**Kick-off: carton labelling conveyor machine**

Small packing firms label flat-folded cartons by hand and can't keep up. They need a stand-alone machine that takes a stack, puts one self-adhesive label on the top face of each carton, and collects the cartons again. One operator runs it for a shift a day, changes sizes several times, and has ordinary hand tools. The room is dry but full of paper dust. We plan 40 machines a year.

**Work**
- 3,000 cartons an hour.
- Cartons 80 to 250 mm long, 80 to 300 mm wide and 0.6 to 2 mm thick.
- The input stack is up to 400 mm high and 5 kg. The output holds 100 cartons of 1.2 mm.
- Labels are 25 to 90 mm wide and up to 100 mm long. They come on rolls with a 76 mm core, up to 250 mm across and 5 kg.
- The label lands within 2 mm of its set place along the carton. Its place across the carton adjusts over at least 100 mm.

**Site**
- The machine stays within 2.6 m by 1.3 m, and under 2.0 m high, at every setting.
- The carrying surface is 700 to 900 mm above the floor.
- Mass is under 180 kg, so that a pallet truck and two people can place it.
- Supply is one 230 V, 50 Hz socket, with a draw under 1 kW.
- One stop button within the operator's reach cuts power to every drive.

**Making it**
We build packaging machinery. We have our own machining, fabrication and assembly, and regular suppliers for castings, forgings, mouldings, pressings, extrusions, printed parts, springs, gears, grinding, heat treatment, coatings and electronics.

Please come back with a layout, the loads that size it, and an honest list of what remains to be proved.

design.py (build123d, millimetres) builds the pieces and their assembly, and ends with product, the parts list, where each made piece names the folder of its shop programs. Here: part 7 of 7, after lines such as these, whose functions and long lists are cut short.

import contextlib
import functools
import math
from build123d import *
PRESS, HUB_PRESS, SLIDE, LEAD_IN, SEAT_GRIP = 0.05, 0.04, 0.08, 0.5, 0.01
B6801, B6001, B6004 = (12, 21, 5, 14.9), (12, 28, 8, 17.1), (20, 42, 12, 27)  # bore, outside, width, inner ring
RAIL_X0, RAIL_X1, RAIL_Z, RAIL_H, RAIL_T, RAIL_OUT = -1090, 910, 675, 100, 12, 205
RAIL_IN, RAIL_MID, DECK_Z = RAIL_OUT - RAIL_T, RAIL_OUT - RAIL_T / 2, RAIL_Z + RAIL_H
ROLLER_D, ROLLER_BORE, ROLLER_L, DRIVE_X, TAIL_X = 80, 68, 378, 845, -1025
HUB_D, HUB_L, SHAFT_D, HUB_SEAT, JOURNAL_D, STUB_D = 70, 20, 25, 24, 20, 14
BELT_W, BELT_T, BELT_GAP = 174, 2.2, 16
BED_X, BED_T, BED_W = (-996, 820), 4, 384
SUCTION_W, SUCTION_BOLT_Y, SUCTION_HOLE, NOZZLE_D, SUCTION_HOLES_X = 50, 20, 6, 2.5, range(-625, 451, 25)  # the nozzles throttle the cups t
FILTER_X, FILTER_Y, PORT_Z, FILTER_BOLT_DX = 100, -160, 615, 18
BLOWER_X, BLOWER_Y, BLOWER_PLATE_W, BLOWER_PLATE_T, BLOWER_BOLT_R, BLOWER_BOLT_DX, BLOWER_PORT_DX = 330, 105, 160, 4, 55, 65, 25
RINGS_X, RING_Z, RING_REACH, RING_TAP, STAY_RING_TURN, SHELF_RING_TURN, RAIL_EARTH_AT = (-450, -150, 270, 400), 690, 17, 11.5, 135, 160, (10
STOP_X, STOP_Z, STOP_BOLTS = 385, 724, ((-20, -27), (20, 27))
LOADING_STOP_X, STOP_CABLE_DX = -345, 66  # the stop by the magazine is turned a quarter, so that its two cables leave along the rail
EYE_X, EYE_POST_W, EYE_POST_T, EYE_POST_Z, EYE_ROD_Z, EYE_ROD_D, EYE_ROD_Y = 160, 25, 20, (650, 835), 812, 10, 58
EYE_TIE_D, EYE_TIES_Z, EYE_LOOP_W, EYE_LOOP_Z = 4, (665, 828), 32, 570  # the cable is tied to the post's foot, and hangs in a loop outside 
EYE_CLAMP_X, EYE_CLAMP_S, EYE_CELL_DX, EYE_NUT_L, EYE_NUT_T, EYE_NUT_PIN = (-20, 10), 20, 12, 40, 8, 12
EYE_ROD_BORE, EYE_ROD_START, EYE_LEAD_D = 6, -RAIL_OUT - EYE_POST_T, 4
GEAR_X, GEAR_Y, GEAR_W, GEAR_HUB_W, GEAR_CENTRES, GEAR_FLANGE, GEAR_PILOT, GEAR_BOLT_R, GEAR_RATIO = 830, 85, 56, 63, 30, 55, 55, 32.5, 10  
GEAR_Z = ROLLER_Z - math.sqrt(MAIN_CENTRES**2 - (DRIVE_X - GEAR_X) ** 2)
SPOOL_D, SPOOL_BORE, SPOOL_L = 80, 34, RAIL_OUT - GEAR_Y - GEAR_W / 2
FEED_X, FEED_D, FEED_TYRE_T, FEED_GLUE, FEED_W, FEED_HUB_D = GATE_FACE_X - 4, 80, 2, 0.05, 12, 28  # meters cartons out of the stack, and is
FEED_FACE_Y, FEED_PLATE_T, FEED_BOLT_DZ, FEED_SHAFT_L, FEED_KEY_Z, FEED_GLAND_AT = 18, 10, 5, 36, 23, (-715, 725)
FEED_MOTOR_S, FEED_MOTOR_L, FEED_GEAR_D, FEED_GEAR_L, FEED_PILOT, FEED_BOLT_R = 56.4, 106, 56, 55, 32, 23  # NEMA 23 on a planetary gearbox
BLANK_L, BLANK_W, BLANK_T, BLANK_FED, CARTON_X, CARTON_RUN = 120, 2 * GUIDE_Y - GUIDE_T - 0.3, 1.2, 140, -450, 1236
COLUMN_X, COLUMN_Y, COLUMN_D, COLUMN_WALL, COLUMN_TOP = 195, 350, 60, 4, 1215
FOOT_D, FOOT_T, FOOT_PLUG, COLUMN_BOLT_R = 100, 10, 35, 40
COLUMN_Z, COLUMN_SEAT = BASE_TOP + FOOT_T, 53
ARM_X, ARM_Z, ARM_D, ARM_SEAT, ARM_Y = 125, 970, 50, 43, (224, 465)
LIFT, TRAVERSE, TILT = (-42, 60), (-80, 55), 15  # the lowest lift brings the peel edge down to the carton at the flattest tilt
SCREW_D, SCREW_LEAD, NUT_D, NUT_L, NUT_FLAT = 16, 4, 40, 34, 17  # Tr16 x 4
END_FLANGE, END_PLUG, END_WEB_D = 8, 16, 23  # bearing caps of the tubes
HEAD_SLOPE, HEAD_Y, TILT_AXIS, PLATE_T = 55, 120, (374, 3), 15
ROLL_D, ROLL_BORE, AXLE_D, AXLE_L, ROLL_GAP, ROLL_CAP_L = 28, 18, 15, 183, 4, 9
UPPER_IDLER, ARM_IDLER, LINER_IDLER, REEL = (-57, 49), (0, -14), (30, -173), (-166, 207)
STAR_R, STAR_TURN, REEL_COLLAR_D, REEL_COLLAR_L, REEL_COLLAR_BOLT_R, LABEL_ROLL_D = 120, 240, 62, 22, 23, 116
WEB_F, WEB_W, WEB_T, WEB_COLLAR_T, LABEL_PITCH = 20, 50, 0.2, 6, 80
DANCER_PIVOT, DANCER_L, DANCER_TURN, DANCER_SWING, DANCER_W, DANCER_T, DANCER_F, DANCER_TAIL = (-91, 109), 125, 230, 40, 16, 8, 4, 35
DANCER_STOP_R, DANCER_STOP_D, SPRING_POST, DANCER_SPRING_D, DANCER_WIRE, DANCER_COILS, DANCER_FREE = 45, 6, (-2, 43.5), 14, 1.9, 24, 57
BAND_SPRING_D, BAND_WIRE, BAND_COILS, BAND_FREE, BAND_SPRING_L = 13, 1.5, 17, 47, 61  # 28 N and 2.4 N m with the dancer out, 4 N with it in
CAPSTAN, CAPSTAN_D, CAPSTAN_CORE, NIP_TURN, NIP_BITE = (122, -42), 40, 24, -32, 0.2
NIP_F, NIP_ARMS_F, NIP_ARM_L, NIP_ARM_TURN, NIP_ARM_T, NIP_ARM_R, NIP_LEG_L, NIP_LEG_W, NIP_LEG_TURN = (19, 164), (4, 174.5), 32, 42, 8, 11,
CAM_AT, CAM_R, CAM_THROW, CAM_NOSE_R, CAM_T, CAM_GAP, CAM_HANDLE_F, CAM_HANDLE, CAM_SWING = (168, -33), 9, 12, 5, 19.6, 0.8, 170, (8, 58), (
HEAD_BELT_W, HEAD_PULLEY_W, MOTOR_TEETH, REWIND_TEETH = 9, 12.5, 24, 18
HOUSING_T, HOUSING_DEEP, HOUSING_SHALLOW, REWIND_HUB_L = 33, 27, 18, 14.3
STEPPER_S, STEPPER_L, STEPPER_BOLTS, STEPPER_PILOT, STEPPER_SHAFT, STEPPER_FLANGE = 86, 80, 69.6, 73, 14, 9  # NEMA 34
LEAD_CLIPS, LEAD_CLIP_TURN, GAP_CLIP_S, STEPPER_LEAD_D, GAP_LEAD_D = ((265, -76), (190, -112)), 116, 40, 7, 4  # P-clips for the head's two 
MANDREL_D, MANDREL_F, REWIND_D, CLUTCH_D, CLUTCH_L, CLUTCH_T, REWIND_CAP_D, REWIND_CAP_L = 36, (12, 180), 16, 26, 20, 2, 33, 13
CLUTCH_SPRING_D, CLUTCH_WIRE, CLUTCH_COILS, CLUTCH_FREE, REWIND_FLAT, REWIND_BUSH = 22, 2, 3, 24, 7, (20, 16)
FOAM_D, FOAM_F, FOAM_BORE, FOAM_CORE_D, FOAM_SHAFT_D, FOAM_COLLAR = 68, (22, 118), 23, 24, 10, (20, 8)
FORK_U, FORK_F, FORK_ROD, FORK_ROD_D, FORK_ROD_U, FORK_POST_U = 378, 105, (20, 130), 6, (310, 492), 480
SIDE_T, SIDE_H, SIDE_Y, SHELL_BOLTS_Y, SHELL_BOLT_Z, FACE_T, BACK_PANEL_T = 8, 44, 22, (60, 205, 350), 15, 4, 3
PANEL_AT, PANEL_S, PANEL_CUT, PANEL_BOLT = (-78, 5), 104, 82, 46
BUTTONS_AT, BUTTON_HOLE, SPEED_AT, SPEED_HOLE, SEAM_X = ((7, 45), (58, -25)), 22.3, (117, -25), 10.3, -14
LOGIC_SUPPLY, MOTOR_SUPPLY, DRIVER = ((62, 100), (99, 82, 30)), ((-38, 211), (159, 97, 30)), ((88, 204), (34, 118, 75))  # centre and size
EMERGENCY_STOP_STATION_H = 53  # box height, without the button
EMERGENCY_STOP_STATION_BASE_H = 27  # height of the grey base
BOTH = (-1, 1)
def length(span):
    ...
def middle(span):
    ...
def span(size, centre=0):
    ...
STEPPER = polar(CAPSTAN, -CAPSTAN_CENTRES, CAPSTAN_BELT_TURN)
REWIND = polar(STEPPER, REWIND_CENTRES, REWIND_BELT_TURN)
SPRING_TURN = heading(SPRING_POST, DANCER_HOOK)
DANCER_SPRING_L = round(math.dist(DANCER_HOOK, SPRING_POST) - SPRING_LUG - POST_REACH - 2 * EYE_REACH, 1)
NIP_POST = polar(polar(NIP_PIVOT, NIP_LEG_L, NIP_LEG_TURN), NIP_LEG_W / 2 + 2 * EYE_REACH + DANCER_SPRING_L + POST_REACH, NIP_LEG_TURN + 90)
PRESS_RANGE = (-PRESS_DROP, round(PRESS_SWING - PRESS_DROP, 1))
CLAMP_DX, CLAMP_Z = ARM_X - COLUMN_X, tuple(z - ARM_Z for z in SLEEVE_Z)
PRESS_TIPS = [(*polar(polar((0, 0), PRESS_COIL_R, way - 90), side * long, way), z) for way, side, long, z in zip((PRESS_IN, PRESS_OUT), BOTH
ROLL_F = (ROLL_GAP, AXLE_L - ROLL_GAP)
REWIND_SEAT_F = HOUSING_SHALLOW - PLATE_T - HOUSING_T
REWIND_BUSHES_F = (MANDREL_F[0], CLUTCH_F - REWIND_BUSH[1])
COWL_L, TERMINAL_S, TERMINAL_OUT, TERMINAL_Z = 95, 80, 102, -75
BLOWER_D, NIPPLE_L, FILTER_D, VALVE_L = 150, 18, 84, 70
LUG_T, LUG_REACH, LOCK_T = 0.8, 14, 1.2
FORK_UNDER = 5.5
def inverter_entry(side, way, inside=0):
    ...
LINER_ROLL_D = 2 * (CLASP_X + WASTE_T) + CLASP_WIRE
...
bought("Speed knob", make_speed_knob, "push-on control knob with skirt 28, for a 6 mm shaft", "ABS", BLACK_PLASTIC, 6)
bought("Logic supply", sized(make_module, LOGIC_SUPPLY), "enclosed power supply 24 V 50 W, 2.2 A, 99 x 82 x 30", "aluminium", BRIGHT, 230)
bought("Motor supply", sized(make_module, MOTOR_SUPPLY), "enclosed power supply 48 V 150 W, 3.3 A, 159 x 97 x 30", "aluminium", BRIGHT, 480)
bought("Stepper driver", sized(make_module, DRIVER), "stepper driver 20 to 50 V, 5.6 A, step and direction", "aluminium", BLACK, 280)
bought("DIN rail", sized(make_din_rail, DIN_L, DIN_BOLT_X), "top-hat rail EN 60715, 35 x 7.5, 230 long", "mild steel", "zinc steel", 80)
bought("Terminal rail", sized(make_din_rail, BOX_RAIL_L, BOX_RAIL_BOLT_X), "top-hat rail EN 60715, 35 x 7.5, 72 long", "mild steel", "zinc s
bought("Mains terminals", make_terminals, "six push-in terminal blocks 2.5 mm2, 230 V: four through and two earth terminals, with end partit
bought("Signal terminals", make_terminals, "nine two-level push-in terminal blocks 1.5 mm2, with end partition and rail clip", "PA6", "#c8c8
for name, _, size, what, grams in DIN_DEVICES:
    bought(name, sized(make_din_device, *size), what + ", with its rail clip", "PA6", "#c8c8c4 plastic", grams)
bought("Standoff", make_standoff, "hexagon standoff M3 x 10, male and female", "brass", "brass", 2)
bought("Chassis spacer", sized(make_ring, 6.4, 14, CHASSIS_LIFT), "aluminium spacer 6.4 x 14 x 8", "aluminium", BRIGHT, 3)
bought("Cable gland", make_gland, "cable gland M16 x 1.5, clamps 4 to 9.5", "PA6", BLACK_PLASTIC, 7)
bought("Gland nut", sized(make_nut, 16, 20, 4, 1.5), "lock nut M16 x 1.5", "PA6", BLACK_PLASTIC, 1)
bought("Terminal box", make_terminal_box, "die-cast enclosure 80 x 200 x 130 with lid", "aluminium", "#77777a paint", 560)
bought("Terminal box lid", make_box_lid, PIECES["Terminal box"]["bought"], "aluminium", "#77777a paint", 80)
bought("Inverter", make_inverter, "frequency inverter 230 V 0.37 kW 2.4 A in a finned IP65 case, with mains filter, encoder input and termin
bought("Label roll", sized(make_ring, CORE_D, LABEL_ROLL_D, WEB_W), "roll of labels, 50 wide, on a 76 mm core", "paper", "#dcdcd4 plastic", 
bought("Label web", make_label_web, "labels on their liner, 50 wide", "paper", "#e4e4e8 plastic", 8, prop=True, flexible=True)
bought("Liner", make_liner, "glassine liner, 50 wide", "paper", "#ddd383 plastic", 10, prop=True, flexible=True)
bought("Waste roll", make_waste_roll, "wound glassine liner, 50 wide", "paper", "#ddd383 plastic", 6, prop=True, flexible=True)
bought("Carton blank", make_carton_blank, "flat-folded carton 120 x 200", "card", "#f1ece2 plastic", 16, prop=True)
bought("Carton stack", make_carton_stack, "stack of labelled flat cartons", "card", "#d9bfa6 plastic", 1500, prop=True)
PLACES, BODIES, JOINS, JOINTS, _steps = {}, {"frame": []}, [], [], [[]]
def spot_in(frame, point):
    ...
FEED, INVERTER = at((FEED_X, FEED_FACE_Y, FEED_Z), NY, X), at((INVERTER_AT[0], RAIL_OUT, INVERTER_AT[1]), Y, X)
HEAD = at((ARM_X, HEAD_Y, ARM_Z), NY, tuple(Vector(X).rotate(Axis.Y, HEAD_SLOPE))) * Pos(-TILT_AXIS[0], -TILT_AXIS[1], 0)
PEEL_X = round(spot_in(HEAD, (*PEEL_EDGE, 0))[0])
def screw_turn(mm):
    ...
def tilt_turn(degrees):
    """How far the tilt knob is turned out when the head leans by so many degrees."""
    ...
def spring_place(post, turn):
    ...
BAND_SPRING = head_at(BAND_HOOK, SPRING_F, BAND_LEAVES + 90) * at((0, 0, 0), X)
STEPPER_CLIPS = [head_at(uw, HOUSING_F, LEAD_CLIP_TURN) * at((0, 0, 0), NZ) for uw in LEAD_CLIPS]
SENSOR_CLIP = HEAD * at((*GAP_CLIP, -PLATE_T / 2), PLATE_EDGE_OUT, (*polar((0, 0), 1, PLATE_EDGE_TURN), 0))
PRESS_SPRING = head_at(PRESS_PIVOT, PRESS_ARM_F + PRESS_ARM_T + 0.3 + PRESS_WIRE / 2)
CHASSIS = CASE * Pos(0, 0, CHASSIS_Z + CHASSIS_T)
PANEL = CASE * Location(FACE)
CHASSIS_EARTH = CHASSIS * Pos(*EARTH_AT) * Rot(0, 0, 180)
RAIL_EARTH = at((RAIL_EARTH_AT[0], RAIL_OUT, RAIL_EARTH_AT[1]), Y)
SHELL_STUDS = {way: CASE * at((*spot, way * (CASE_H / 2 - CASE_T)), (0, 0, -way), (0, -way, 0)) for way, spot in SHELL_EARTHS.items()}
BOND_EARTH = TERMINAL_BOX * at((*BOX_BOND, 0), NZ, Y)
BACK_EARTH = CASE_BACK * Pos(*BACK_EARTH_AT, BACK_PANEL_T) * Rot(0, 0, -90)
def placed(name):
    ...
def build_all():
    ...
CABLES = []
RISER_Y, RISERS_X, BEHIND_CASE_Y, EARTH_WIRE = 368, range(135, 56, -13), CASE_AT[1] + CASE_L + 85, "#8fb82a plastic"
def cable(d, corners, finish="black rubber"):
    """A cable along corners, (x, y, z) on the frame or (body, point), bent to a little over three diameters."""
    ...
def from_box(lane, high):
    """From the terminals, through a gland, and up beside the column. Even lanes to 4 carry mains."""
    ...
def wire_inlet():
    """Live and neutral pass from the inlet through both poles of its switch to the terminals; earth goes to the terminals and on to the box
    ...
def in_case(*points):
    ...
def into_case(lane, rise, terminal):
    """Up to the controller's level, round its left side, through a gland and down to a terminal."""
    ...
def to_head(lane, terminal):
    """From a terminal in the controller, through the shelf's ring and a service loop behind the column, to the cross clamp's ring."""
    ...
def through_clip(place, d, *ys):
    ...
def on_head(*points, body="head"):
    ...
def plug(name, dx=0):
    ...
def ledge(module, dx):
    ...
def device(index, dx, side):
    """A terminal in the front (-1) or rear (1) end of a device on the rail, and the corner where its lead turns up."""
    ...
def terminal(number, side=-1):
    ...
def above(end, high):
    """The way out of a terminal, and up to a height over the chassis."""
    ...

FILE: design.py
def lay_cables():
    box_z = GEAR_Z - GEAR_FLANGE + TERMINAL_Z + TERMINAL_S / 2
    motor_x, stop_y = GEAR_X + GEAR_CENTRES, -RAIL_OUT - EMERGENCY_STOP_STATION_BASE_H / 2
    rings_y, (gland_x, gland_z) = RAIL_OUT + RING_REACH, FEED_GLAND_AT
    for lane, (x, y), past_clamp in ((0, (152, 399), 194), (1, (146, 393), 184)):  # power and control, through the stay's ring and up the column
        cable(8, from_box(lane, 380) + [(x, y, 480), (x, y, 820), (past_clamp, 424, 900)] + into_case(lane, (past_clamp, 424), terminal(10 - 7 * lane, 1)))
    for lane, d, way, ring_y, x, z in ((2, 8, 1, rings_y + 4, 756, 636), (3, 6, -1, rings_y - 4.5, 768, 648)):
        left, right = (spot_in(INVERTER, inverter_entry(side, way, 12)) for side in BOTH)
        cable(d, from_box(lane, RING_Z) + [(RISERS_X[lane], ring_y, RING_Z), (RINGS_X[-1] + 25, ring_y, RING_Z), (left[0] - 55, *left[1:]), left])  # switched mains and signals, through the rail's rings
        cable(d, [right, (x, *right[1:]), (x, right[1], z), (x, 10, z), (motor_x - 15 * way, 10, z), (motor_x - 15 * way, 10, box_z)])  # conveyor motor and its encoder
    along_rail = [(gland_x, FEED_FACE_Y + FEED_GEAR_L + FEED_MOTOR_L, gland_z), (gland_x, 262, gland_z), (-640, 262, RING_Z), (-560, rings_y, RING_Z), (70, rings_y, RING_Z)]
    cable(6, along_rail + [(70, 420, RING_Z), (160, 420, RING_Z), (160, 420, 820), (189, 433, 900)] + into_case(4, (189, 433), terminal(7, 1)))  # feed motor
    cable(6, from_box(4, 654) + [(RISERS_X[4], 228, 654), (BLOWER_X, 228, 654), (BLOWER_X, BLOWER_Y + BLOWER_D / 2 - 10, 654)])
    enters_x, leaves_x, contact_y = LOADING_STOP_X - STOP_CABLE_DX, LOADING_STOP_X + STOP_CABLE_DX, -RAIL_OUT - EMERGENCY_STOP_STATION_H + 10
    cable(6, from_box(5, 638) + [(RISERS_X[5], -45, 638), (enters_x, -45, 638), (enters_x, stop_y, 638), (enters_x, stop_y, STOP_Z), (LOADING_STOP_X - 7, stop_y, STOP_Z), (LOADING_STOP_X - 7, contact_y, STOP_Z)], "grey plastic")  # to the stop by the magazine
    cable(6, [(LOADING_STOP_X + 7, contact_y, STOP_Z), (LOADING_STOP_X + 7, stop_y, STOP_Z), (leaves_x, stop_y, STOP_Z), (leaves_x, stop_y, 638), (leaves_x, -60, 638), (STOP_X, -60, 638), (STOP_X, stop_y, 638), (STOP_X, stop_y, STOP_Z), (STOP_X, contact_y, STOP_Z)], "grey plastic")  # and on to the other
    beside, post_y, outside, cell_x = EYE_X - EYE_POST_W / 2 - 3, EYE_ROD_START + EYE_POST_T / 2, EYE_ROD_START - 17, EYE_X + EYE_CLAMP_X[0] - 7
    slack = [(EYE_X - 2, -72, 644), (EYE_X - 2, post_y, 644), (beside - 5 + EYE_LOOP_W, post_y, EYE_LOOP_Z), (beside - 5, post_y, EYE_LOOP_Z), (beside, outside, EYE_TIES_Z[0])]
    in_rod = [("photocell", (x, y, EYE_ROD_Z)) for x, y in ((EYE_X, outside), (EYE_X, EYE_ROD_Y + 17), (cell_x, EYE_ROD_Y + 17), (cell_x, EYE_ROD_Y))]
    cable(EYE_LEAD_D, from_box(6, 655) + [(RISERS_X[6], -72, 655), *slack, *in_rod], "grey plastic")
    motor_u, driver = STEPPER[0] + STEPPER_S / 2, [(DRIVER[0][0], DRIVER[0][1] + 20, DRIVER[1][2])]
    clipped = through_clip(STEPPER_CLIPS[0], STEPPER_LEAD_D, 35) + through_clip(STEPPER_CLIPS[1], STEPPER_LEAD_D, -20)
    cable(STEPPER_LEAD_D, to_head(2, driver) + on_head((336, -52, -100)) + clipped + on_head((motor_u + 40, STEPPER[1], -108), (motor_u, STEPPER[1], -108)))
    clipped = through_clip(SENSOR_CLIP, GAP_LEAD_D, 60, -20) + on_head((FORK_U, -85, 40))
    cable(GAP_LEAD_D, to_head(3, plug("gap sensor")) + clipped + on_head((FORK_U, -85, FORK_F - 20), (FORK_U, -FORK_UNDER, FORK_F - 20), body="gap sensor"))
    wire_inlet()
    breaker, contactor, relay = range(3)
    for d, a, b, high in (
        (4, terminal(10), device(breaker, 0, 1), 106), (4, device(breaker, -9, -1), ledge(LOGIC_SUPPLY, 30), 96), (4, device(breaker, 9, -1), device(contactor, -8, -1), 84),
        (4, device(contactor, 0, -1), ledge(MOTOR_SUPPLY, -50), 62), (4, device(contactor, 0, 1), terminal(8, 1), 135), (3, device(relay, -5, -1), device(contactor, 14, -1), 80),
        (4, terminal(3), device(relay, 5, -1), 90), (3, ledge(LOGIC_SUPPLY, -20), device(relay, 0, 1), 128), (3, ledge(LOGIC_SUPPLY, -35), plug("supply"), 44),
        (4, ledge(MOTOR_SUPPLY, 50), ledge(DRIVER, 8), 88), (4, plug("driver"), ledge(DRIVER, -8), 78), (5, plug("field"), terminal(5), 70),
        (3, ledge(MOTOR_SUPPLY, 30), terminal(6), 112), (3, plug("panel", 6), terminal(7), 120),
    ):
        cable(d, above(a, high) + above(b, high)[::-1], "grey plastic")
    lug, ahead = (LUG_REACH, 0, LOCK_T + 2), (LUG_REACH + 12, 0, LOCK_T + 2)
    cable(2.5, [spot_in(CHASSIS_EARTH, point) for point in (lug, ahead, (*ahead[:2], 102))] + above(terminal(12), 102)[::-1], EARTH_WIRE)
    cable(2.5, [spot_in(SHELL_STUDS[-1], point) for point in (lug, ahead, (*ahead[:2], 132))] + above(terminal(12, 1), 120)[::-1], EARTH_WIRE)
    cable(2.5, [spot_in(SHELL_STUDS[1], point) for point in (lug, (90, 0, lug[2]), (90, 0, 22))] + above(terminal(11), 123)[::-1], EARTH_WIRE)  # with slack to lift the shell
    (x, y, z), riser, (_, rail_y, rail_z) = spot_in(BOND_EARTH, lug), RISERS_X[-1] - 13, spot_in(RAIL_EARTH, lug)
    cable(4.2, [(x, y, z), (x, y, 370), (riser, y, 370), (riser, RISER_Y, 440), (riser, RISER_Y, rail_z), (riser, rail_y, rail_z), spot_in(RAIL_EARTH, lug)], EARTH_WIRE)  # 4 mm2, from the box to the conveyor
    foot, top = spot_in(CHASSIS, *terminal(11, 1)), spot_in(BACK_EARTH, (LUG_REACH + 18, 0, lug[2]))
    cable(2.5, [spot_in(BACK_EARTH, lug), top, (*foot[:2], top[2]), foot], EARTH_WIRE)
    for start, xv, deep in ((plug("panel"), PANEL_AT, 32), (plug("buttons", -8), BUTTONS_AT[0], 44), (plug("buttons", 8), SPEED_AT, FACE_T + 20)):
        behind = spot_in(PANEL, (*xv, -deep - 14))
        cable(4, [*above(start, max(behind[2] - CHASSIS.position.Z, start[0][2] + 42)), behind, spot_in(PANEL, (*xv, -deep))], "grey plastic")
    over_supply = BUTTONS_AT[1][0], LOGIC_SUPPLY[0][1] - 30, LOGIC_SUPPLY[1][2] + 20
    cable(4, above(device(relay, 0, -1), 76) + in_case(over_supply) + [spot_in(PANEL, (*BUTTONS_AT[1], -deep)) for deep in (58, 44)], "grey plastic")  # reset button
    (x, y, z), high = plug("supply", 4)[0], 61
    cable(3, above(device(relay, -9, -1), high) + in_case((x, y + 22, high), (x, y, z)), "grey plastic")  # tells the board whether the stop circuit is closed


if __name__ == "__main__":
    build_all()
    assembly = Compound(children=[
        *placed("Base rail"),  # Base rail
        *placed("Cross member"),  # Cross member
        *placed("Button screw M10x25"),  # Button screw M10x25
        *placed("Lower post"),  # Lower post
        *placed("End cap"),  # End cap
        *placed("Outrigger"),  # Outrigger
        *placed("Slot nut"),  # Slot nut
        *placed("Foot stud"),  # Foot stud
        *placed("Foot pad"),  # Foot pad
        *placed("Foot nut"),  # Foot nut
        *placed("Foot plate"),  # Foot plate
        *placed("Cap screw M6x20"),  # Cap screw M6x20
        *placed("Infeed post"),  # Infeed post
        *placed("Cap screw M6x40"),  # Cap screw M6x40
        *placed("Discharge post"),  # Discharge post
        *placed("Deck beam"),  # Deck beam
        *placed("Rear rail"),  # Rear rail
        *placed("Frame spacer"),  # Frame spacer
        *placed("Bed bearer"),  # Bed bearer
        *placed("Sunk screw M8x30"),  # Sunk screw M8x30
        *placed("Sunk screw M5x25"),  # Sunk screw M5x25
        *placed("Feed plate"),  # Feed plate
        *placed("Feed motor"),  # Feed motor
        *placed("Feed motor shaft"),  # Feed motor shaft
        *placed("Sunk screw M5x20, thread lock"),  # Sunk screw M5x20, thread lock
        *placed("Short key"),  # Short key
        *placed("Feed wheel"),  # Feed wheel
        *placed("Feed tyre"),  # Feed tyre
        *placed("Set screw M4x6, thread lock"),  # Set screw M4x6, thread lock
        *placed("Cap screw M5x40, thread lock"),  # Cap screw M5x40, thread lock
        *placed("Suction box"),  # Suction box
        *placed("Tube plug"),  # Tube plug
        *placed("Suction pipe"),  # Suction pipe
        *placed("Stringer"),  # Stringer
        *placed("Stringer plug"),  # Stringer plug
        *placed("Slider bed"),  # Slider bed
        *placed("Bed saddle"),  # Bed saddle
        *placed("Sunk screw M4x16, thread lock"),  # Sunk screw M4x16, thread lock
        *placed("Sunk screw M4x40"),  # Sunk screw M4x40
        *placed("Tail strip"),  # Tail strip
        *placed("Nozzle strip"),  # Nozzle strip
        *placed("Drive shaft"),  # Drive shaft
        *placed("Drive hub"),  # Drive hub
        *placed("Roller tube"),  # Roller tube
        *placed("Tail axle"),  # Tail axle
        *placed("Tail hub"),  # Tail hub
        *placed("Inner ring 6004"),  # Inner ring 6004
        *placed("Outer ring 6004"),  # Outer ring 6004
        *placed("Nip filler"),  # Nip filler
        *placed("Conveyor belt"),  # Conveyor belt
        *placed("Front rail"),  # Front rail
        *placed("Sensor nut"),  # Sensor nut
        *placed("Dowel 8x16"),  # Dowel 8x16
        *placed("Sensor post"),  # Sensor post
        *placed("Sensor lever"),  # Sensor lever
        *placed("Tension screw, thread lock"),  # Tension screw, thread lock
        *placed("Tail guard"),  # Tail guard
        *placed("Button screw M5x12, thread lock"),  # Button screw M5x12, thread lock
        *placed("Flange housing"),  # Flange housing
        *placed("Flange insert"),  # Flange insert
        *placed("Washer M8"),  # Washer M8
        *placed("Button screw M8x20, thread lock"),  # Button screw M8x20, thread lock
        *placed("Set screw M5x5, thread lock"),  # Set screw M5x5, thread lock
        *placed("Cable gland"),  # Cable gland
        *placed("Cable ring"),  # Cable ring
        *placed("Earth lock washer"),  # Earth lock washer
        *placed("Earth lug"),  # Earth lug
        *placed("Earth stud screw"),  # Earth stud screw
        *placed("Inverter"),  # Inverter
        *placed("Cap screw M5x16"),  # Cap screw M5x16
        *placed("Cap screw M6x45"),  # Cap screw M6x45
        *placed("Reducer housing"),  # Reducer housing
        *placed("Conveyor motor"),  # Conveyor motor
        *placed("Motor cowl"),  # Motor cowl
        *placed("Motor rotor"),  # Motor rotor
        *placed("Worm wheel"),  # Worm wheel
        *placed("Output shaft"),  # Output shaft
        *placed("Long key"),  # Long key
        *placed("Large washer M5"),  # Large washer M5
        *placed("Shaft screw, thread lock"),  # Shaft screw, thread lock
        *placed("Reducer spool"),  # Reducer spool
        *placed("Motor hanger"),  # Motor hanger
        *placed("Cap screw M6x110, thread lock"),  # Cap screw M6x110, thread lock
        *placed("Main pulley"),  # Main pulley
        *placed("Main belt"),  # Main belt
        *placed("Belt guard"),  # Belt guard
        *placed("Cap screw M5x55"),  # Cap screw M5x55
        *placed("Blower plate"),  # Blower plate
        *placed("Blower"),  # Blower
        *placed("Filter bracket"),  # Filter bracket
        *placed("Filter head"),  # Filter head
        *placed("Filter bowl"),  # Filter bowl
        *placed("Vacuum valve"),  # Vacuum valve
        *placed("Suction hose"),  # Suction hose
        *placed("Hose clip"),  # Hose clip
        *placed("Blower hose"),  # Blower hose
        *placed("Sensor rod"),  # Sensor rod
        *placed("Sensor clamp"),  # Sensor clamp
        *placed("Set screw M4x5, thread lock"),  # Set screw M4x5, thread lock
        *placed("Product sensor"),  # Product sensor
        *placed("Button screw M5x20"),  # Button screw M5x20
        *placed("Rod grommet"),  # Rod grommet
        *placed("Sensor knob"),  # Sensor knob
        *placed("Stop box base"),  # Stop box base
        *placed("Button screw M4x12"),  # Button screw M4x12
        *placed("Cable grommet"),  # Cable grommet
        *placed("Blind grommet"),  # Blind grommet
        *placed("Stop box lid"),  # Stop box lid
        *placed("Stop collar"),  # Stop collar
        *placed("Stop button"),  # Stop button
        *placed("Carton blank"),  # Carton blank
        *placed("Stack ledge"),  # Stack ledge
        *placed("Ledge nut"),  # Ledge nut
        *placed("Dowel 4x14"),  # Dowel 4x14
        *placed("Sunk screw M4x16"),  # Sunk screw M4x16
        *placed("Bridge block"),  # Bridge block
        *placed("Sunk screw M6x45"),  # Sunk screw M6x45
        *placed("Bridge rod"),  # Bridge rod
        *placed("Set screw M6x6"),  # Set screw M6x6
        *placed("Magazine bridge"),  # Magazine bridge
        *placed("Set screw M6x20"),  # Set screw M6x20
        *placed("Gate bar"),  # Gate bar
        *placed("Gate strip"),  # Gate strip
        *placed("Sunk screw M5x12"),  # Sunk screw M5x12
        *placed("Large washer M6"),  # Large washer M6
        *placed("Cap screw M6x25"),  # Cap screw M6x25
        *placed("Side guide"),  # Side guide
        *placed("Cap screw M6x35"),  # Cap screw M6x35
        *placed("Back rail"),  # Back rail
        *placed("Button screw M5x20, thread lock"),  # Button screw M5x20, thread lock
        *placed("Back arm"),  # Back arm
        *placed("Cap screw M6x16"),  # Cap screw M6x16
        *placed("Back guide"),  # Back guide
        *placed("Button screw M6x12"),  # Button screw M6x12
        *placed("Chute"),  # Chute
        *placed("Tray rod"),  # Tray rod
        *placed("Carton stack"),  # Carton stack
        *placed("Column foot"),  # Column foot
        *placed("Column"),  # Column
        *placed("Column stay"),  # Column stay
        *placed("Cap screw M6x30"),  # Cap screw M6x30
        *placed("Cross clamp"),  # Cross clamp
        *placed("Controller shelf"),  # Controller shelf
        *placed("Column cap"),  # Column cap
        *placed("Inner ring 6001"),  # Inner ring 6001
        *placed("Outer ring 6001"),  # Outer ring 6001
        *placed("Bearing spacer"),  # Bearing spacer
        *placed("Lift lead screw"),  # Lift lead screw
        *placed("Lift nut"),  # Lift nut
        *placed("Lift handwheel"),  # Lift handwheel
        *placed("Set screw M6x8, thread lock"),  # Set screw M6x8, thread lock
        *placed("Lift pin"),  # Lift pin
        *placed("Column lever"),  # Column lever
        *placed("Cross arm"),  # Cross arm
        *placed("Tilt spigot"),  # Tilt spigot
        *placed("Arm cap"),  # Arm cap
        *placed("Cross lead screw"),  # Cross lead screw
        *placed("Cross nut"),  # Cross nut
        *placed("Cross handwheel"),  # Cross handwheel
        *placed("Slide block"),  # Slide block
        *placed("Cross pin"),  # Cross pin
        *placed("Cross knob"),  # Cross knob
        *placed("Head bracket"),  # Head bracket
        *placed("Tilt retainer"),  # Tilt retainer
        *placed("Sunk screw M6x16, thread lock"),  # Sunk screw M6x16, thread lock
        *placed("Tilt pin"),  # Tilt pin
        *placed("Tilt knob"),  # Tilt knob
        *placed("Cap screw M8x50"),  # Cap screw M8x50
        *placed("Bracket pad"),  # Bracket pad
        *placed("Head plate"),  # Head plate
        *placed("Dancer bush"),  # Dancer bush
        *placed("Dowel 6x26"),  # Dowel 6x26
        *placed("Dowel 5x16"),  # Dowel 5x16
        *placed("Capstan shaft"),  # Capstan shaft
        *placed("Capstan rubber"),  # Capstan rubber
        *placed("Nip axle"),  # Nip axle
        *placed("Nip sleeve"),  # Nip sleeve
        *placed("Inner ring 6801"),  # Inner ring 6801
        *placed("Outer ring 6801"),  # Outer ring 6801
        *placed("Nip spring arm"),  # Nip spring arm
        *placed("Sunk screw M6x20, thread lock"),  # Sunk screw M6x20, thread lock
        *placed("Nip cam arm"),  # Nip cam arm
        *placed("Nip shaft"),  # Nip shaft
        *placed("Spring eye"),  # Spring eye
        *placed("Nip spring"),  # Nip spring
        *placed("Spring post"),  # Spring post
        *placed("Cap screw M5x25"),  # Cap screw M5x25
        *placed("Black bar"),  # Black bar
        *placed("Web table"),  # Web table
        *placed("Guide rod"),  # Guide rod
        *placed("Arm crossbar"),  # Arm crossbar
        *placed("Set screw M5x16"),  # Set screw M5x16
        *placed("Sunk screw M5x45"),  # Sunk screw M5x45
        *placed("Side bar"),  # Side bar
        *placed("Nip cam"),  # Nip cam
        *placed("Cam pivot"),  # Cam pivot
        *placed("Sunk screw M5x55"),  # Sunk screw M5x55
        *placed("Dowel 6x50"),  # Dowel 6x50
        *placed("Roller axle"),  # Roller axle
        *placed("Roller sleeve"),  # Roller sleeve
        *placed("Web collar"),  # Web collar
        *placed("Roller cap"),  # Roller cap
        *placed("Sunk screw M6x20"),  # Sunk screw M6x20
        *placed("Reel cap"),  # Reel cap
        *placed("Sunk screw M6x30"),  # Sunk screw M6x30
        *placed("Brake rod"),  # Brake rod
        *placed("Web brake"),  # Web brake
        *placed("Set screw M5x5"),  # Set screw M5x5
        *placed("Brake leaf"),  # Brake leaf
        *placed("Button screw M3x8, thread lock"),  # Button screw M3x8, thread lock
        *placed("Web felt"),  # Web felt
        *placed("Dancer lever"),  # Dancer lever
        *placed("Dancer pivot"),  # Dancer pivot
        *placed("Dancer spring"),  # Dancer spring
        *placed("Band spring"),  # Band spring
        *placed("Band anchor"),  # Band anchor
        *placed("Sunk screw M5x25, thread lock"),  # Sunk screw M5x25, thread lock
        *placed("Brake band"),  # Brake band
        *placed("Washer M4"),  # Washer M4
        *placed("Button screw M4x12, thread lock"),  # Button screw M4x12, thread lock
        *placed("Reel hub"),  # Reel hub
        *placed("Reel flange"),  # Reel flange
        *placed("Button screw M4x10, thread lock"),  # Button screw M4x10, thread lock
        *placed("Core plunger"),  # Core plunger
        *placed("Plunger ball"),  # Plunger ball
        *placed("Set screw M6x20, thread lock"),  # Set screw M6x20, thread lock
        *placed("Label roll"),  # Label roll
        *placed("Reel collar"),  # Reel collar
        *placed("Outer flange"),  # Outer flange
        *placed("Core ring"),  # Core ring
        *placed("Sunk screw M3x16, thread lock"),  # Sunk screw M3x16, thread lock
        *placed("Set screw M6x16"),  # Set screw M6x16
        *placed("Capstan pulley"),  # Capstan pulley
        *placed("Set screw M4x8, thread lock"),  # Set screw M4x8, thread lock
        *placed("Belt housing"),  # Belt housing
        *placed("Rewind shaft"),  # Rewind shaft
        *placed("Rewind pulley"),  # Rewind pulley
        *placed("Set screw M4x4, thread lock"),  # Set screw M4x4, thread lock
        *placed("Capstan belt"),  # Capstan belt
        *placed("Rewind belt"),  # Rewind belt
        *placed("Stepper"),  # Stepper
        *placed("Stepper shaft"),  # Stepper shaft
        *placed("Motor plate"),  # Motor plate
        *placed("Cap screw M6x16, thread lock"),  # Cap screw M6x16, thread lock
        *placed("Motor pulley"),  # Motor pulley
        *placed("Thick washer M6"),  # Thick washer M6
        *placed("Cap screw M6x20, thread lock"),  # Cap screw M6x20, thread lock
        *placed("Capstan cover"),  # Capstan cover
        *placed("Rewind cover"),  # Rewind cover
        *placed("P-clip 7"),  # P-clip 7
        *placed("P-clip 4"),  # P-clip 4
        *placed("Shaft collar 16"),  # Shaft collar 16
        *placed("Rewind mandrel"),  # Rewind mandrel
        *placed("Rewind bush"),  # Rewind bush
        *placed("Clutch washer"),  # Clutch washer
        *placed("Clutch plate"),  # Clutch plate
        *placed("Clutch spring"),  # Clutch spring
        *placed("Rewind cap"),  # Rewind cap
        *placed("Sunk screw M6x25, thread lock"),  # Sunk screw M6x25, thread lock
        *placed("Rewind clasp"),  # Rewind clasp
        *placed("Peel block"),  # Peel block
        *placed("Peel plate"),  # Peel plate
        *placed("Sunk screw M3x10"),  # Sunk screw M3x10
        *placed("Fork post"),  # Fork post
        *placed("Sunk screw M4x25"),  # Sunk screw M4x25
        *placed("Peel cheek"),  # Peel cheek
        *placed("Dowel 10x30"),  # Dowel 10x30
        *placed("Peel knob"),  # Peel knob
        *placed("Fork holder"),  # Fork holder
        *placed("Label gap sensor"),  # Label gap sensor
        *placed("Cap screw M4x16"),  # Cap screw M4x16
        *placed("Fork rod"),  # Fork rod
        *placed("Fork knob"),  # Fork knob
        *placed("Set screw M4x5"),  # Set screw M4x5
        *placed("Pressure arm"),  # Pressure arm
        *placed("Pressure spring"),  # Pressure spring
        *placed("Pressure bush"),  # Pressure bush
        *placed("Pressure shaft"),  # Pressure shaft
        *placed("Shaft collar 10"),  # Shaft collar 10
        *placed("Pressure core"),  # Pressure core
        *placed("Pressure foam"),  # Pressure foam
        *placed("Pressure pivot"),  # Pressure pivot
        *placed("Cap screw M8x90"),  # Cap screw M8x90
        *placed("Label web"),  # Label web
        *placed("Liner"),  # Liner
        *placed("Waste roll"),  # Waste roll
        *placed("Bottom shell"),  # Bottom shell
        *placed("Earth stud"),  # Earth stud
        *placed("Earth nut"),  # Earth nut
        *placed("Chassis spacer"),  # Chassis spacer
        *placed("Chassis"),  # Chassis
        *placed("Logic supply"),  # Logic supply
        *placed("Motor supply"),  # Motor supply
        *placed("Stepper driver"),  # Stepper driver
        *placed("Button screw M3x8"),  # Button screw M3x8
        *placed("DIN rail"),  # DIN rail
        *placed("Circuit breaker"),  # Circuit breaker
        *placed("Contactor"),  # Contactor
        *placed("Safety relay"),  # Safety relay
        *placed("Terminal row"),  # Terminal row
        *placed("Button screw M4x6"),  # Button screw M4x6
        *placed("Standoff"),  # Standoff
        *placed("Logic board"),  # Logic board
        *placed("Button screw M3x6"),  # Button screw M3x6
        *placed("Case bar"),  # Case bar
        *placed("Button screw M4x8"),  # Button screw M4x8
        *placed("Case face"),  # Case face
        *placed("Touch panel"),  # Touch panel
        *placed("Touch screen"),  # Touch screen
        *placed("Double button"),  # Double button
        *placed("Start key"),  # Start key
        *placed("Button nut"),  # Button nut
        *placed("Potentiometer"),  # Potentiometer
        *placed("Potentiometer nut"),  # Potentiometer nut
        *placed("Speed knob"),  # Speed knob
        *placed("Cap screw M4x25"),  # Cap screw M4x25
        *placed("Case back"),  # Case back
        *placed("Gland nut"),  # Gland nut
        *placed("Cap screw M4x12"),  # Cap screw M4x12
        *placed("Top shell"),  # Top shell
        *placed("Terminal box"),  # Terminal box
        *placed("Terminal rail"),  # Terminal rail
        *placed("Mains terminals"),  # Mains terminals
        *placed("Signal terminals"),  # Signal terminals
        *placed("Button screw M6x16"),  # Button screw M6x16
        *placed("Mains inlet"),  # Mains inlet
        *placed("Mains switch"),  # Mains switch
        *placed("Terminal box lid"),  # Terminal box lid
    ])
    lay_cables()
    DANCER_DIP = 15  # degrees that one label draws the dancer in
    LABEL_AT = PEEL_X - CARTON_X - LABEL_PITCH / 2  # the carton's travel when its label starts

    def roll(mm, d):
        return round(math.degrees(2 * mm / d))

    def carry(mm):
        return {"conveyor": roll(mm, ROLLER_D + BELT_T), "carton": mm, "pressure roller": roll(mm, FOAM_D)}

    def fits(*seats):
        """Close bands on round faces (diameter, z, band), with (x, y) where they lie off the piece's axis."""
        return {"general": "ISO 2768-mK", "features": [{"at": (x, y + d / 2, z), "size": band} for d, z, band, x, y in [(*seat, 0, 0)[:5] for seat in seats]]}

    def seat_of(code, z, *axis):
        return code[1] - SEAT_GRIP, z, "JS6", *axis

    def journals(code, *zs):
        return [(code[0], z, "js6") for z in zs]

    def inside(ends, by):
        return ends[0] + by, ends[1] - by

    hub_z, cap_z = (ROLLER_L - HUB_L) / 2, -END_PLUG / 2
    cap_seats = [seat_of(B6001, z) for z in inside((-END_PLUG, END_FLANGE), 4)]
    product = {
        "name": "Carton labelling conveyor machine",
        "yearly": 40,

        "pieces": PIECES,
        "bodies": BODIES,
        "joins": JOINS,
        "joints": JOINTS,
        "couples": [
            {"follows": "reducer output", "drive": "conveyor", "between": ["Main pulley-1", "Main pulley-2"], "belt": "Main belt-1"},
            {"follows": "motor rotor", "drive": "reducer output", "ratio": GEAR_RATIO, "between": ["Motor rotor-1", "Worm wheel-1"], "unit": True},
            *[{"follows": "tail roller", "drive": "conveyor", "between": ["Roller tube-2", "Roller tube-1"], "belt": f"Conveyor belt-{n}"} for n in (1, 2)],
            {"follows": "stepper", "drive": "liner drive", "between": ["Motor pulley-1", "Capstan pulley-1"], "belt": "Capstan belt-1"},
            {"follows": "rewind", "drive": "stepper", "between": ["Rewind pulley-1", "Motor pulley-1"], "belt": "Rewind belt-1"},
            {"follows": "nip roller", "drive": "liner drive", "between": ["Nip sleeve-1", "Capstan rubber-1"], "friction": True},
            {"follows": "lift", "drive": "lift wheel", "ratio": SCREW_LEAD / 360, "between": ["Lift nut-1", "Lift lead screw-1"], "unit": True},
            {"follows": "cross travel", "drive": "cross wheel", "ratio": SCREW_LEAD / 360, "between": ["Cross nut-1", "Cross lead screw-1"], "unit": True},
        ],
        "followers": [{"joint": "head", "between": ["Tilt knob-1", "Tilt pin-1"], "toward": -1}, {"joint": "nip", "between": ["Nip cam arm-1", "Nip cam-1"], "toward": 1}, {"joint": "pressure arm", "between": ["Pressure foam-1", "Conveyor belt-2"], "toward": -1}],
        "stops": [
            {"joint": "dancer", "at": DANCER_SWING, "between": ["Dancer lever-1", "Dowel 6x26-1"]},
            {"joint": "dancer", "at": 0, "between": ["Dancer lever-1", "Dowel 6x26-2"]},
            {"joint": "nip cam", "at": CAM_SWING[0], "between": ["Dowel 6x50-1", "Nip axle-1"]},
            {"joint": "nip cam", "at": CAM_SWING[1], "between": ["Dowel 6x50-1", "Black bar-2"]},
            *[{"joint": "pressure arm", "at": end, "between": ["Dowel 6x26-3", "Peel cheek-1"]} for end in PRESS_RANGE],
            *[{"joint": "head", "at": side * TILT, "between": ["Head bracket-1", "Tilt pin-1"]} for side in BOTH],
        ],
        "springs": [
            *[{"copy": f"{name}-1", "from": ["head", spot_in(place, (0, 0, 0))], "to": [body, spot_in(place, (0, 0, DANCER_SPRING_L))]} for name, place, body in (("Dancer spring", spring_place(SPRING_POST, SPRING_TURN), "dancer"), ("Nip spring", spring_place(NIP_POST, NIP_LEG_TURN - 90), "nip"))],
            {"copy": "Band spring-1", "from": ["head", spot_in(BAND_SPRING, (0, 0, BAND_SPRING_L))], "to": ["dancer", spot_in(BAND_SPRING, (0, 0, 0))]},
            {"copy": "Pressure spring-1", "from": ["head", spot_in(PRESS_SPRING, PRESS_TIPS[0])], "to": ["pressure arm", spot_in(PRESS_SPRING, PRESS_TIPS[1])]},
        ],
        "bends": [["Label web-1", "Roller sleeve-5"], ["Label web-1", "Roller axle-5"], ["Liner-1", "Nip sleeve-1"]],  # only the sleeves touch the web, which follows them
        "drives": [
            {"joint": "conveyor", "by": ["Conveyor motor-1", "Motor rotor-1"], "rated": 9.5, "peak": 18, "speed": 810},
            {"joint": "feed wheel", "by": ["Feed motor-1", "Feed motor shaft-1"], "rated": 4.3, "peak": 8.5, "speed": 600},
            {"joint": "liner drive", "by": ["Stepper-1", "Stepper shaft-1"], "rated": 2.25, "peak": 4.5, "speed": 1440},
        ],
        "tools": [{"on": "Reel hub-1", "at": spot_in(HEAD, (*REEL, WEB_F + WEB_W / 2)), "payload_kg": 5}],
        "carries": [{"on": ["Chute-1"], "newtons": 50}, {"on": ["Slider bed-1"], "newtons": 100}],
        # Rails: 230 V, 3.7 A from the fused inlet, through both poles of its switch, to the mains terminals in the terminal box, and up the column in the power cable (5 x 1.5) to the C6 breaker;
        #   230 V switched by the contactor, for the motor supply and, back down the power cable to two more mains terminals, for inverter (3 x 1.5) and blower;
        #   48 V, 3.3 A from the motor supply; 24 V, 2.2 A from the logic supply; 5 V, 0.5 A on the logic board.
        # Conveyor motor, 1.1 A: inverter, 2.4 A; screened 4 x 1. Its encoder: screened 4 x 0.25 to the inverter, whose signal cable (7 x 0.25) takes it, with run and speed, to the signal terminals.
        # The control cable (12 x 0.25) runs from the signal terminals to the controller's terminal row.
        # Stepper, 4.2 A: driver, 5.6 A on 48 V; screened 4 x 0.75 along the cross arm. Blower, 1.2 A: switched mains; 3 x 0.75.
        # Feed motor, 2.8 A: its built-in driver, 1 A from 48 V; 4 x 0.75 with the RS-485 pair that also serves the touch panel; the board biases and terminates the pair.
        # Product sensor: 3 x 0.25 to the signal terminals, and so to the board. Label gap sensor: 3 x 0.25 to the board.
        # Two stop buttons, 2 NC each, in series: 4 x 0.5 from the far one through the one by the magazine to the signal terminals, and so to the safety relay, which drops the contactor and with it all three drives and the blower.
        #   A second contact of the relay puts 24 V on the board's safety input (0.5 to pin 3 of its supply plug), so that a reset alone starts nothing.
        # Touch panel, start and stop button and speed knob: leads to the board. The second button resets the safety relay. No drive has a brake; the conveyor motor carries its own fan.
        # Earth: from the inlet to the earth terminals, which take the box's stud and the earth cores of the power, inverter and blower cables; the motor's goes by the inverter.
        #   A strap bonds the box to the rear rail; chassis, both shells and the case's back have studs and leads to the terminal row.
        "cables": CABLES,
        "order": _steps[0],
        "show": [
            {"move": {"lift wheel": screw_turn(LIFT[1] - 20), "cross wheel": screw_turn(-40), "nip cam": CAM_SWING[0]}, "seconds": 0.8},
            {"move": {"tilt knob": tilt_turn(-8)}, "seconds": 0.4},
            {"move": {"tilt knob": 0}, "seconds": 0.4},
            {"move": {"lift wheel": 0, "cross wheel": 0, "nip cam": 0}, "seconds": 0.8},
            {"move": carry(LABEL_AT), "seconds": 1.6, "steady": True},
            {"move": {**carry(LABEL_AT + LABEL_PITCH), "liner drive": roll(LABEL_PITCH, CAPSTAN_D), "dancer": DANCER_DIP, "dancer roller": roll(LABEL_PITCH, ROLL_D), "arm idler": -roll(LABEL_PITCH, ROLL_D), "liner idler": -roll(LABEL_PITCH, ROLL_D), "mandrel": roll(LABEL_PITCH, LINER_ROLL_D) - roll(LABEL_PITCH, CAPSTAN_D) * MOTOR_TEETH // REWIND_TEETH}, "seconds": 0.4, "steady": True},
            {"move": {**carry(CARTON_RUN - BLANK_L), "dancer": 0, "reel": -roll(LABEL_PITCH, LABEL_ROLL_D), "upper idler": -roll(LABEL_PITCH, ROLL_D)}, "seconds": 1.1, "steady": True},
            {"move": {**carry(CARTON_RUN), "next carton": BLANK_L * 2 // 3, "feed wheel": roll(BLANK_L * 2 // 3, FEED_D)}, "seconds": 0.4, "steady": True},
        ],
        "tolerances": {
            "Roller tube": fits(*[(HUB_D, side * hub_z, "JS6") for side in BOTH]),
            "Drive hub": fits((HUB_D + HUB_PRESS, HUB_L / 2, "js6"), (HUB_SEAT, HUB_L / 2, "JS6")),
            "Tail hub": fits((HUB_D + HUB_PRESS, HUB_L / 2, "js6"), seat_of(B6004, HUB_L - 6)),
            "Drive shaft": fits(*[(HUB_SEAT + HUB_PRESS, side * hub_z, "js6") for side in BOTH], *[(JOURNAL_D, side * (RAIL_OUT + 10), "h6") for side in BOTH]),
            "Tail axle": fits(*journals(B6004, *inside(span(ROLLER_L), 6))),
            "Output shaft": fits(*journals(B6004, RAIL_OUT - 6), (STUB_D, GEAR_Y, "h6")),
            "Reducer spool": fits(seat_of(B6004, SPOOL_L - 6)),
            "Column": fits((COLUMN_SEAT, FOOT_PLUG / 2, "JS6"), (COLUMN_SEAT, COLUMN_TOP - COLUMN_Z + cap_z, "JS6"), (COLUMN_D, ARM_Z - COLUMN_Z, "h7")),
            "Column foot": fits((COLUMN_SEAT + PRESS, FOOT_T + FOOT_PLUG / 2, "js6")),
            "Column cap": fits((COLUMN_SEAT + PRESS, cap_z, "js6"), *cap_seats),
            "Cross arm": fits((ARM_SEAT, length(ARM_Y) + cap_z, "JS6"), (ARM_D, length(ARM_Y) / 2, "h7")),
            "Arm cap": fits((ARM_SEAT + PRESS, cap_z, "js6"), *cap_seats),
            "Cross clamp": {"general": "ISO 2768-mK", "features": [{"at": (CLAMP_DX, 0, (ARM_D + SLIDE) / 2), "size": "H7"}, {"at": (0, -(COLUMN_D + SLIDE) / 2, 0), "size": "H8"}]},
            **{name: fits(*[seat_of(B6801, z) for z in inside(ends, 2.5)]) for name, ends in (("Roller sleeve", ROLL_F), ("Nip sleeve", NIP_F))},
            **{name: fits(*journals(B6801, *inside(ends, 2.5))) for name, ends in (("Roller axle", ROLL_F), ("Nip axle", NIP_F))},
            "Head plate": fits(*[seat_of(B6001, PLATE_T - 4, *axis) for axis in (CAPSTAN, REWIND)]),
            "Side bar": fits(seat_of(B6001, 4, *CAPSTAN)),
            "Belt housing": fits(seat_of(B6001, HOUSING_SHALLOW + 4, *REWIND)),
            "Capstan shaft": fits(*journals(B6001, -4, AXLE_L + 4)),
            "Rewind shaft": fits(*journals(B6001, REWIND_SEAT_F + 4), (REWIND_D, middle(MANDREL_F), "h8")),
            "Rewind mandrel": fits(*[(REWIND_BUSH[0] - 2 * SEAT_GRIP, f + REWIND_BUSH[1] / 2, "JS7") for f in REWIND_BUSHES_F]),
        },
        "spec": {
            "grams": 151000,
            "volts": 230,
            "watts": 850,
            "flows": [{"of": "air", "bar": 0.04, "in": (SUCTION_HOLES_X[len(SUCTION_HOLES_X) // 2], 0, DECK_Z - BED_T / 2), "out": (BLOWER_X + BLOWER_PORT_DX, BLOWER_Y - BLOWER_D / 2, PORT_Z), "bore": 2}],
        },
    }
